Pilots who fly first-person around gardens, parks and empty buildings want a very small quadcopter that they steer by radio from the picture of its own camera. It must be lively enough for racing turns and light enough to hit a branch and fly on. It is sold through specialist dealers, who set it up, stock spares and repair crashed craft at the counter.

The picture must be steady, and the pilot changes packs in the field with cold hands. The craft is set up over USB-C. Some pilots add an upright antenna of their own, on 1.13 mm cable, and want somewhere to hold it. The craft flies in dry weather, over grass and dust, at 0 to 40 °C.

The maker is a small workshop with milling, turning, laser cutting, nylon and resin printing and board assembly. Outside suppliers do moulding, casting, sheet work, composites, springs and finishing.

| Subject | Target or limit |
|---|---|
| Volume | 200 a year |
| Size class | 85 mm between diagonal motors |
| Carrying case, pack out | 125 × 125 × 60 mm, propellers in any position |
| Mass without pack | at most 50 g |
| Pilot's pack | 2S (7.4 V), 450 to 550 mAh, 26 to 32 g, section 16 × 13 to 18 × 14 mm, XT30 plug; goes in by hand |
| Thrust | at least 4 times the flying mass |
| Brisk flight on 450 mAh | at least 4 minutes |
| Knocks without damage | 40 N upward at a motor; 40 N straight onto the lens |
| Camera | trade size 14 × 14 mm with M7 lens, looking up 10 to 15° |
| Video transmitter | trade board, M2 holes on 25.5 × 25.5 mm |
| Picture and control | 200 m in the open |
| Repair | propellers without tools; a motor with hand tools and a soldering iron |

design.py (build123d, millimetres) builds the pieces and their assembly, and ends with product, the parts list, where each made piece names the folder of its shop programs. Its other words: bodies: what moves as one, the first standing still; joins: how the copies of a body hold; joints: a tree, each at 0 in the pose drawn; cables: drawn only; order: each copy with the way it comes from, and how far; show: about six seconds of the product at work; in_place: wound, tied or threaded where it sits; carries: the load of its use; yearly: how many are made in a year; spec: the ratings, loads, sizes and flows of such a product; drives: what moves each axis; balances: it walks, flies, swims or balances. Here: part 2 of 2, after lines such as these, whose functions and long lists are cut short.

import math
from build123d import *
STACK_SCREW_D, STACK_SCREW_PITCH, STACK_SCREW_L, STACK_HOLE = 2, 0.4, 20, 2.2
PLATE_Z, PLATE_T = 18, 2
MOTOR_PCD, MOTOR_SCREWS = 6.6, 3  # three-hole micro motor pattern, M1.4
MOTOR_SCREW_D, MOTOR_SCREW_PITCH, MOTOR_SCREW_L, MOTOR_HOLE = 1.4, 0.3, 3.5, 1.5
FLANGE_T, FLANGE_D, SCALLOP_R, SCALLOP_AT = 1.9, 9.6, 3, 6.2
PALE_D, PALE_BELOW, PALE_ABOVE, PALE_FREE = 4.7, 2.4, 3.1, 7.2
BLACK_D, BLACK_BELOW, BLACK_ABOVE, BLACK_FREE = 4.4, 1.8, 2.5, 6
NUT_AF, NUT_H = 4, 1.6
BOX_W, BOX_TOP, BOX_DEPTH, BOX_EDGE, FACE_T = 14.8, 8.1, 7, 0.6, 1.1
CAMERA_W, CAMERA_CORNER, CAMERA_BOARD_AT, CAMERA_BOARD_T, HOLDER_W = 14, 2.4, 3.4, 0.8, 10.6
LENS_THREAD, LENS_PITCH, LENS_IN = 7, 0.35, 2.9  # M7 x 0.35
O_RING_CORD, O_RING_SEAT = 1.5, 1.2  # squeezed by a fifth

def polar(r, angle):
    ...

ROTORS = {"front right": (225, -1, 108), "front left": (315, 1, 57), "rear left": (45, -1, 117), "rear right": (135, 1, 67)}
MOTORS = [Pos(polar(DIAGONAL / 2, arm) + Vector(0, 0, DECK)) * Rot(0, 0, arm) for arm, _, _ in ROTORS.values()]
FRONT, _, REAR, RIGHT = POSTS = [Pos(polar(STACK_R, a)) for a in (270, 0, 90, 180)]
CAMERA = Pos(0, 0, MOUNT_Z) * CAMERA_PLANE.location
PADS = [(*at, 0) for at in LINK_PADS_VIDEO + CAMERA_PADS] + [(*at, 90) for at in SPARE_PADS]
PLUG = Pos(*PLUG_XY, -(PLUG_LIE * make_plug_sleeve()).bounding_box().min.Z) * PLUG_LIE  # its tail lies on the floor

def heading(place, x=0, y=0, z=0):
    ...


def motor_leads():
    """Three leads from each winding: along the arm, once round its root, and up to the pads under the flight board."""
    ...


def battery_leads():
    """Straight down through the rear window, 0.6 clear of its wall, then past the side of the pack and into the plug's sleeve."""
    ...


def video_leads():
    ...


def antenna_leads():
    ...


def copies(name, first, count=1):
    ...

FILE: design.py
def rotor_parts(k):
    """The copies of motor k (1 to 4): what stands, what turns, its screws and its propeller."""
    return {"fixed": [f"{name}-{k}" for name in ("Stator core", "Stator winding", "Motor base")] + copies("Bearing outer ring", 2 * k - 1, 2),
            "turning": [f"{name}-{k}" for name in ("Rotor yoke", "Rotor magnet", "Rotor bell", "Motor shaft", "Shaft washer", "Shaft clip")] + copies("Bearing inner ring", 2 * k - 1, 2),
            "shaft": f"Motor shaft-{k}", "screws": copies("Motor screw", MOTOR_SCREWS * (k - 1) + 1, MOTOR_SCREWS),
            "propeller": f"Propeller {'CW' if k % 2 else 'CCW'}-{(k + 1) // 2}"}


def put(names, way=None, travel=20):
    return {"put": [names] if isinstance(names, str) else names} | ({"from": list(way), "travel": travel} if way else {})


UP, DOWN = (0, 0, 1), (0, 0, -1)
UNITS = {name: rotor_parts(k) for k, name in enumerate(ROTORS, 1)}


def grommet_steps(name):
    return [put(f"{name}-{k}", post.position.normalized(), 8) for k, post in enumerate(POSTS, 1)]


def threads(male, d, pitch, places, start, end):
    return [{"male": male, "d": d, "pitch": pitch, "from": [at.X, at.Y, start], "to": [at.X, at.Y, end]} for at in map(Vector, places)]


MOTOR = "brushless outrunner motor 1103, 11000 KV, 2S, 7 A peak, 1.5 shaft, balanced, with leads"
TRANSMITTER = "video transmitter board 5.8 GHz 200 mW, 25.5 pattern, 2S, with a 5 V camera outlet"
NANO_CAMERA = "FPV nano camera 14 x 14 with M7 lens holder, 5 V 0.6 W"
LENS = "wide-angle lens M7 x 0.35 of the nano camera"
XT30 = "XT30U male battery plug, 15 A, 30 A peak"
BLUE, TEAL, CREAM, CHARCOAL = "#1596d2 plastic", "#00939f clear plastic", "#e6dcc3 plastic", "#1d1e21 plastic"
ON_AXIS = [(0, 0)]

# A rotor lifts 19 g at 23,000 rpm (1.5 A) and would lift 100 g at 54,000 rpm (4.8 mN m, 6 A).
# The motor controllers cap it at 50,000 rpm and 86 g: 4.6 times its share of the 75 g flying mass.
# Rails and what they feed:
#   VBAT  2S pack through the XT30, 7.4 V (8.7 V full), 3 A in the hover, up to 25 A in bursts at full throttle: battery leads, 20 AWG
#   VBAT  four three-phase bridges of 12 A transistors on the flight board, each with its gate driver, 7 A peak each: three motor leads each, 28 AWG
#   VBAT  video board, 0.5 A: red and black of the link; yellow and white are its serial pair
#   5 V   video board's converter to the camera, 0.12 A: red and black; yellow is the video, white the control line
#   3.3 V flight board's 5 V converter and regulator, 0.15 A: processor, inertial sensor, receiver and the four commutation controllers
#   Stop: the radio's disarm switch or loss of link turns the bridges off; pulling the XT30 isolates.
#   Start: after plugging in, the bridges stay off until the disarm switch has been set and released.
# the processor watches the pack's voltage, and the propellers' wash cools the boards.
product = {
    "name": "85 mm micro FPV quadcopter",
    "yearly": 200,
    "pieces": {
        "Frame plate": {"folder": "frame_plate", "material": "FR4", "finish": CHARCOAL,
                        "threads": threads(False, STACK_SCREW_D, STACK_SCREW_PITCH, [post.position for post in POSTS], 0, PLATE_T)},
        "Battery loop": {"folder": "battery_loop", "material": "TPU", "finish": BLUE},
        "Camera mount": {"folder": "camera_mount", "material": "PA12", "finish": BLUE},
        "Antenna guide": {"folder": "antenna_guide", "material": "PA12", "finish": BLUE},
        "Flight board": {"folder": "flight_board", "material": "FR4", "finish": "white plastic"},
        "Motor base": {"bought": MOTOR, "material": "aluminium 7075-T6", "finish": "black paint", "grams": 0.3,
                       "threads": threads(False, MOTOR_SCREW_D, MOTOR_SCREW_PITCH, [polar(MOTOR_PCD / 2, a) for a in range(0, 360, 360 // MOTOR_SCREWS)], 0, FLANGE_T)},
        "Stator core": {"bought": MOTOR, "material": "electrical steel M270-35A", "finish": "#2f5a3c paint", "grams": 0.75},
        "Stator winding": {"bought": MOTOR, "material": "copper", "finish": "copper", "grams": 0.55},
        "Bearing outer ring": {"bought": MOTOR, "material": "steel", "finish": "steel", "grams": 0.09},
        "Bearing inner ring": {"bought": MOTOR, "material": "steel", "finish": "steel", "grams": 0.03},
        "Motor shaft": {"bought": MOTOR, "material": "stainless steel 420", "finish": "stainless steel", "grams": 0.19},
        "Rotor bell": {"bought": MOTOR, "material": "aluminium 7075-T6", "finish": "#2b2c30 paint", "grams": 0.2},
        "Rotor yoke": {"bought": MOTOR, "material": "steel", "finish": "#55555a paint", "grams": 0.47},
        "Rotor magnet": {"bought": MOTOR, "material": "steel", "finish": "black paint", "grams": 0.48},
        "Shaft washer": {"bought": MOTOR, "material": "brass", "finish": "brass"},
        "Shaft clip": {"bought": MOTOR, "material": "spring steel", "finish": "blackened steel"},
        "Propeller CW": {"bought": "two-blade propeller 2 x 1.5 inch, clockwise, push fit on a 1.5 shaft", "material": "PC", "finish": TEAL},
        "Propeller CCW": {"bought": "two-blade propeller 2 x 1.5 inch, anticlockwise, push fit on a 1.5 shaft", "material": "PC", "finish": TEAL},
        "Video board": {"bought": TRANSMITTER, "material": "FR4", "finish": "black plastic", "grams": 4.2},
        "Solder pad": {"bought": "lead-free solder", "material": "brass", "finish": "nickel"},
        "Service socket": {"bought": TRANSMITTER, "material": "PA6", "finish": CREAM, "grams": 0.05},
        "Harness socket": {"bought": TRANSMITTER, "material": "PA6", "finish": "#c9b99e plastic", "grams": 0.12},
        "Motor screw": {"bought": "pan head screw M1.4 x 3.5, cross recess, thread lock", "material": "steel", "finish": "nickel",
                        "threads": threads(True, MOTOR_SCREW_D, MOTOR_SCREW_PITCH, ON_AXIS, 0, -MOTOR_SCREW_L)},
        "Stack screw": {"bought": "socket head cap screw M2 x 20, class 12.9, threaded up to the head, thread lock", "material": "steel", "finish": "blackened steel",
                        "threads": threads(True, STACK_SCREW_D, STACK_SCREW_PITCH, ON_AXIS, 0, -STACK_SCREW_L)},
        "Stack nut": {"bought": "nylon hexagon nut M2, self-locking", "material": "PA6", "finish": "black plastic",
                      "threads": threads(False, STACK_SCREW_D, STACK_SCREW_PITCH, ON_AXIS, 0, NUT_H)},
        "Spacer": {"bought": "nylon spacer 2.2 x 4.5 x 1.5", "material": "PA6", "finish": "black plastic"},
        "Flight grommet": {"bought": f"silicone damping grommet M2 x {PALE_FREE}", "material": "silicone", "finish": "#b9b9b4 rubber"},
        "Video grommet": {"bought": f"rubber damping grommet M2 x {BLACK_FREE}", "material": "rubber", "finish": "black rubber"},
        "Glue bead": {"bought": "clear hot-melt glue", "material": "TPE", "finish": "clear", "grams": 0.07},
        "Motor socket": {"bought": "wire-to-board socket 1.25 pitch, 3 ways, side entry", "material": "PA6", "finish": CREAM, "grams": 0.1},
        "USB socket": {"bought": "USB-C socket, upright, 16 pins", "material": "stainless steel 304", "finish": "stainless steel", "grams": 0.55},
        "Coax plug": {"bought": "U.FL coaxial socket with its plug", "material": "brass", "finish": "gold", "grams": 0.05},
        "Receiver antenna": {"bought": "2.4 GHz T antenna, sleeved dipole", "material": "PVC", "finish": "black rubber", "grams": 0.4},
        "Antenna tie": {"bought": "nylon lacing cord 0.5", "material": "PA6", "finish": "black plastic"},
        "Camera lens": {"bought": LENS, "material": "ABS", "finish": "black plastic", "grams": 0.8,
                        "threads": threads(True, LENS_THREAD, LENS_PITCH, ON_AXIS, O_RING_SEAT, -LENS_IN)},
        "Camera glass": {"bought": LENS, "material": "glass", "finish": "#1b2230 plastic"},
        "Lens ring": {"bought": "O-ring 7 x 1.5 NBR 70", "material": "rubber NBR", "finish": "black rubber"},
        "Camera board": {"bought": NANO_CAMERA, "material": "FR4", "finish": "#2a2a26 plastic", "grams": 0.9,
                         "threads": threads(False, LENS_THREAD, LENS_PITCH, ON_AXIS, -FACE_T, -CAMERA_BOARD_AT)},
        "Battery plug": {"bought": XT30, "material": "PA6", "finish": "#e9a23b plastic", "grams": 0.5},
        "Plug pin": {"bought": XT30, "material": "brass", "finish": "gold", "grams": 0.25},
        "Plug sleeve": {"bought": "heat-shrink sleeve 12 / 6", "material": "TPE", "finish": "#25272b rubber", "grams": 0.35},
        "Capacitor": {"bought": "electrolytic capacitor 100 uF 16 V, 5 x 11", "material": "aluminium", "finish": "#3a3d42 plastic", "grams": 0.45},
    },
    "bodies": {"frame": ["Frame plate-1"]} | {f"{name} rotor": m["turning"] + [m["propeller"]] for name, m in UNITS.items()},
    "joins": [
        *([m["propeller"], m["shaft"], "press"] for m in UNITS.values()),
        *([part, "Flight board-1", "solder"] for part in (*copies("Motor socket", 1, 4), "USB socket-1", "Coax plug-1")),
        *([part, "Video board-1", "solder"] for part in ("Service socket-1", "Harness socket-1", "Coax plug-2", *copies("Solder pad", 1, len(PADS)))),
        ["Glue bead-1", "Stack nut-4", "glue"], ["Camera glass-1", "Camera lens-1", "glue"],
        ["Antenna tie-1", "Flight grommet-3", "tie"], ["Antenna tie-1", "Receiver antenna-1", "tie"],
        ["Plug sleeve-1", "Battery plug-1", "press"],  # shrunk on with hot air
        *(["Capacitor-1", pin, "solder"] for pin in copies("Plug pin", 1, 2))],
    "joints": [{"name": f"{name} rotor", "type": "hinge", "on": "frame", "moves": f"{name} rotor", "at": list(m.position), "axis": [0, 0, 1]}
               for name, m in zip(ROTORS, MOTORS)],
    # 0.87 mN m an ampere: 3.5 A lasting, 7 A peak; 50,000 rpm
    "drives": [{"joint": f"{name} rotor", "by": [m["fixed"][0], m["turning"][0]], "rated": 0.003, "peak": 0.006, "speed": 300000} for name, m in UNITS.items()],
    "balances": True,
    "cables": motor_leads() + battery_leads() + video_leads() + antenna_leads(),
    # The commutation controllers are flashed, with the speed cap, through the flight board's test pads while both of its faces are open.
    # The stack screws are driven home with thread lock first. The flight deck comes down with the motors' leads and the link soldered to it;
    # each motor is then passed round its arm and screwed on. The link's other end and the camera's leads are soldered on top of the stacked video board.
    # The battery leads go up through the rear window, are soldered from above and clipped 1 over the board;
    # only then is the receiver antenna, which lies across their pads, tied on. The lens is focused as it is screwed in.
    # The coaxial plugs snap on after their sockets are soldered
    "order": [
        put("Frame plate-1"), put("Battery loop-1", DOWN), put(copies("Spacer", 1, 2), DOWN), put(copies("Stack screw", 1, 4), DOWN, 40),
        {"group": "flight deck", "steps": [put("Flight board-1"), put(copies("Motor socket", 1, 4) + ["Coax plug-1"], UP), put("USB socket-1", DOWN), *grommet_steps("Flight grommet")]},
        put("@flight deck", UP, 30),
        *[step for m in UNITS.values() for step in (put(m["fixed"] + m["turning"], UP), put(m["screws"], DOWN))],
        {"group": "battery lead", "steps": [put(["Battery plug-1", *copies("Plug pin", 1, 2)]), put("Capacitor-1", heading(PLUG, -1)), put("Plug sleeve-1", heading(PLUG, -1), 35)]},
        put("@battery lead", heading(PLUG, 1), 30),
        put("Receiver antenna-1", UP), {"put": ["Antenna tie-1"], "in_place": "tied"},
        {"group": "video deck", "steps": [put(["Video board-1", "Service socket-1", "Harness socket-1"]), put("Coax plug-2", UP),
                                          *(put(pad, UP) for pad in copies("Solder pad", 1, len(PADS))), *grommet_steps("Video grommet")]},
        put("@video deck", UP),
        {"group": "lens", "steps": [put(["Camera lens-1", "Camera glass-1"]), put("Lens ring-1", heading(CAMERA, 0, 0, -1))]},
        {"group": "camera head", "steps": [put("Camera mount-1"), put("Camera board-1", heading(CAMERA, 0, 0, -1)), put("@lens", heading(CAMERA, 0, 0, 1))]},
        put("@camera head", UP), put("Antenna guide-1", UP), put(copies("Stack nut", 1, 4), UP), {"put": ["Glue bead-1"], "in_place": "poured"},
        put([m["propeller"] for m in UNITS.values()], UP)],
    "show": [{"move": {f"{name} rotor": hand * turns[hand < 0] * 360 for name, (_, hand, _) in ROTORS.items()}, "seconds": seconds, "steady": True}
             for turns, seconds in (((1, 1), 1), ((4, 4), 1.5), ((11, 11), 2), ((17, 14), 1.5))],
    "carries": [{"on": ["Battery loop-1"], "newtons": 1.6}],  # a 32 g pack at full thrust uncapped
    "spec": {"grams": 43, "volts": 7.4, "watts": 30, "mates": [["Frame plate-1", "holes 25.5"]],
             # everyday knocks: on a motor, and on the lens
             "loads": [{"on": "Motor base-1", "newtons": 40, "way": list(UP)}, {"on": "Camera lens-1", "newtons": 40, "way": list(heading(CAMERA, 0, 0, -1))}]},
}
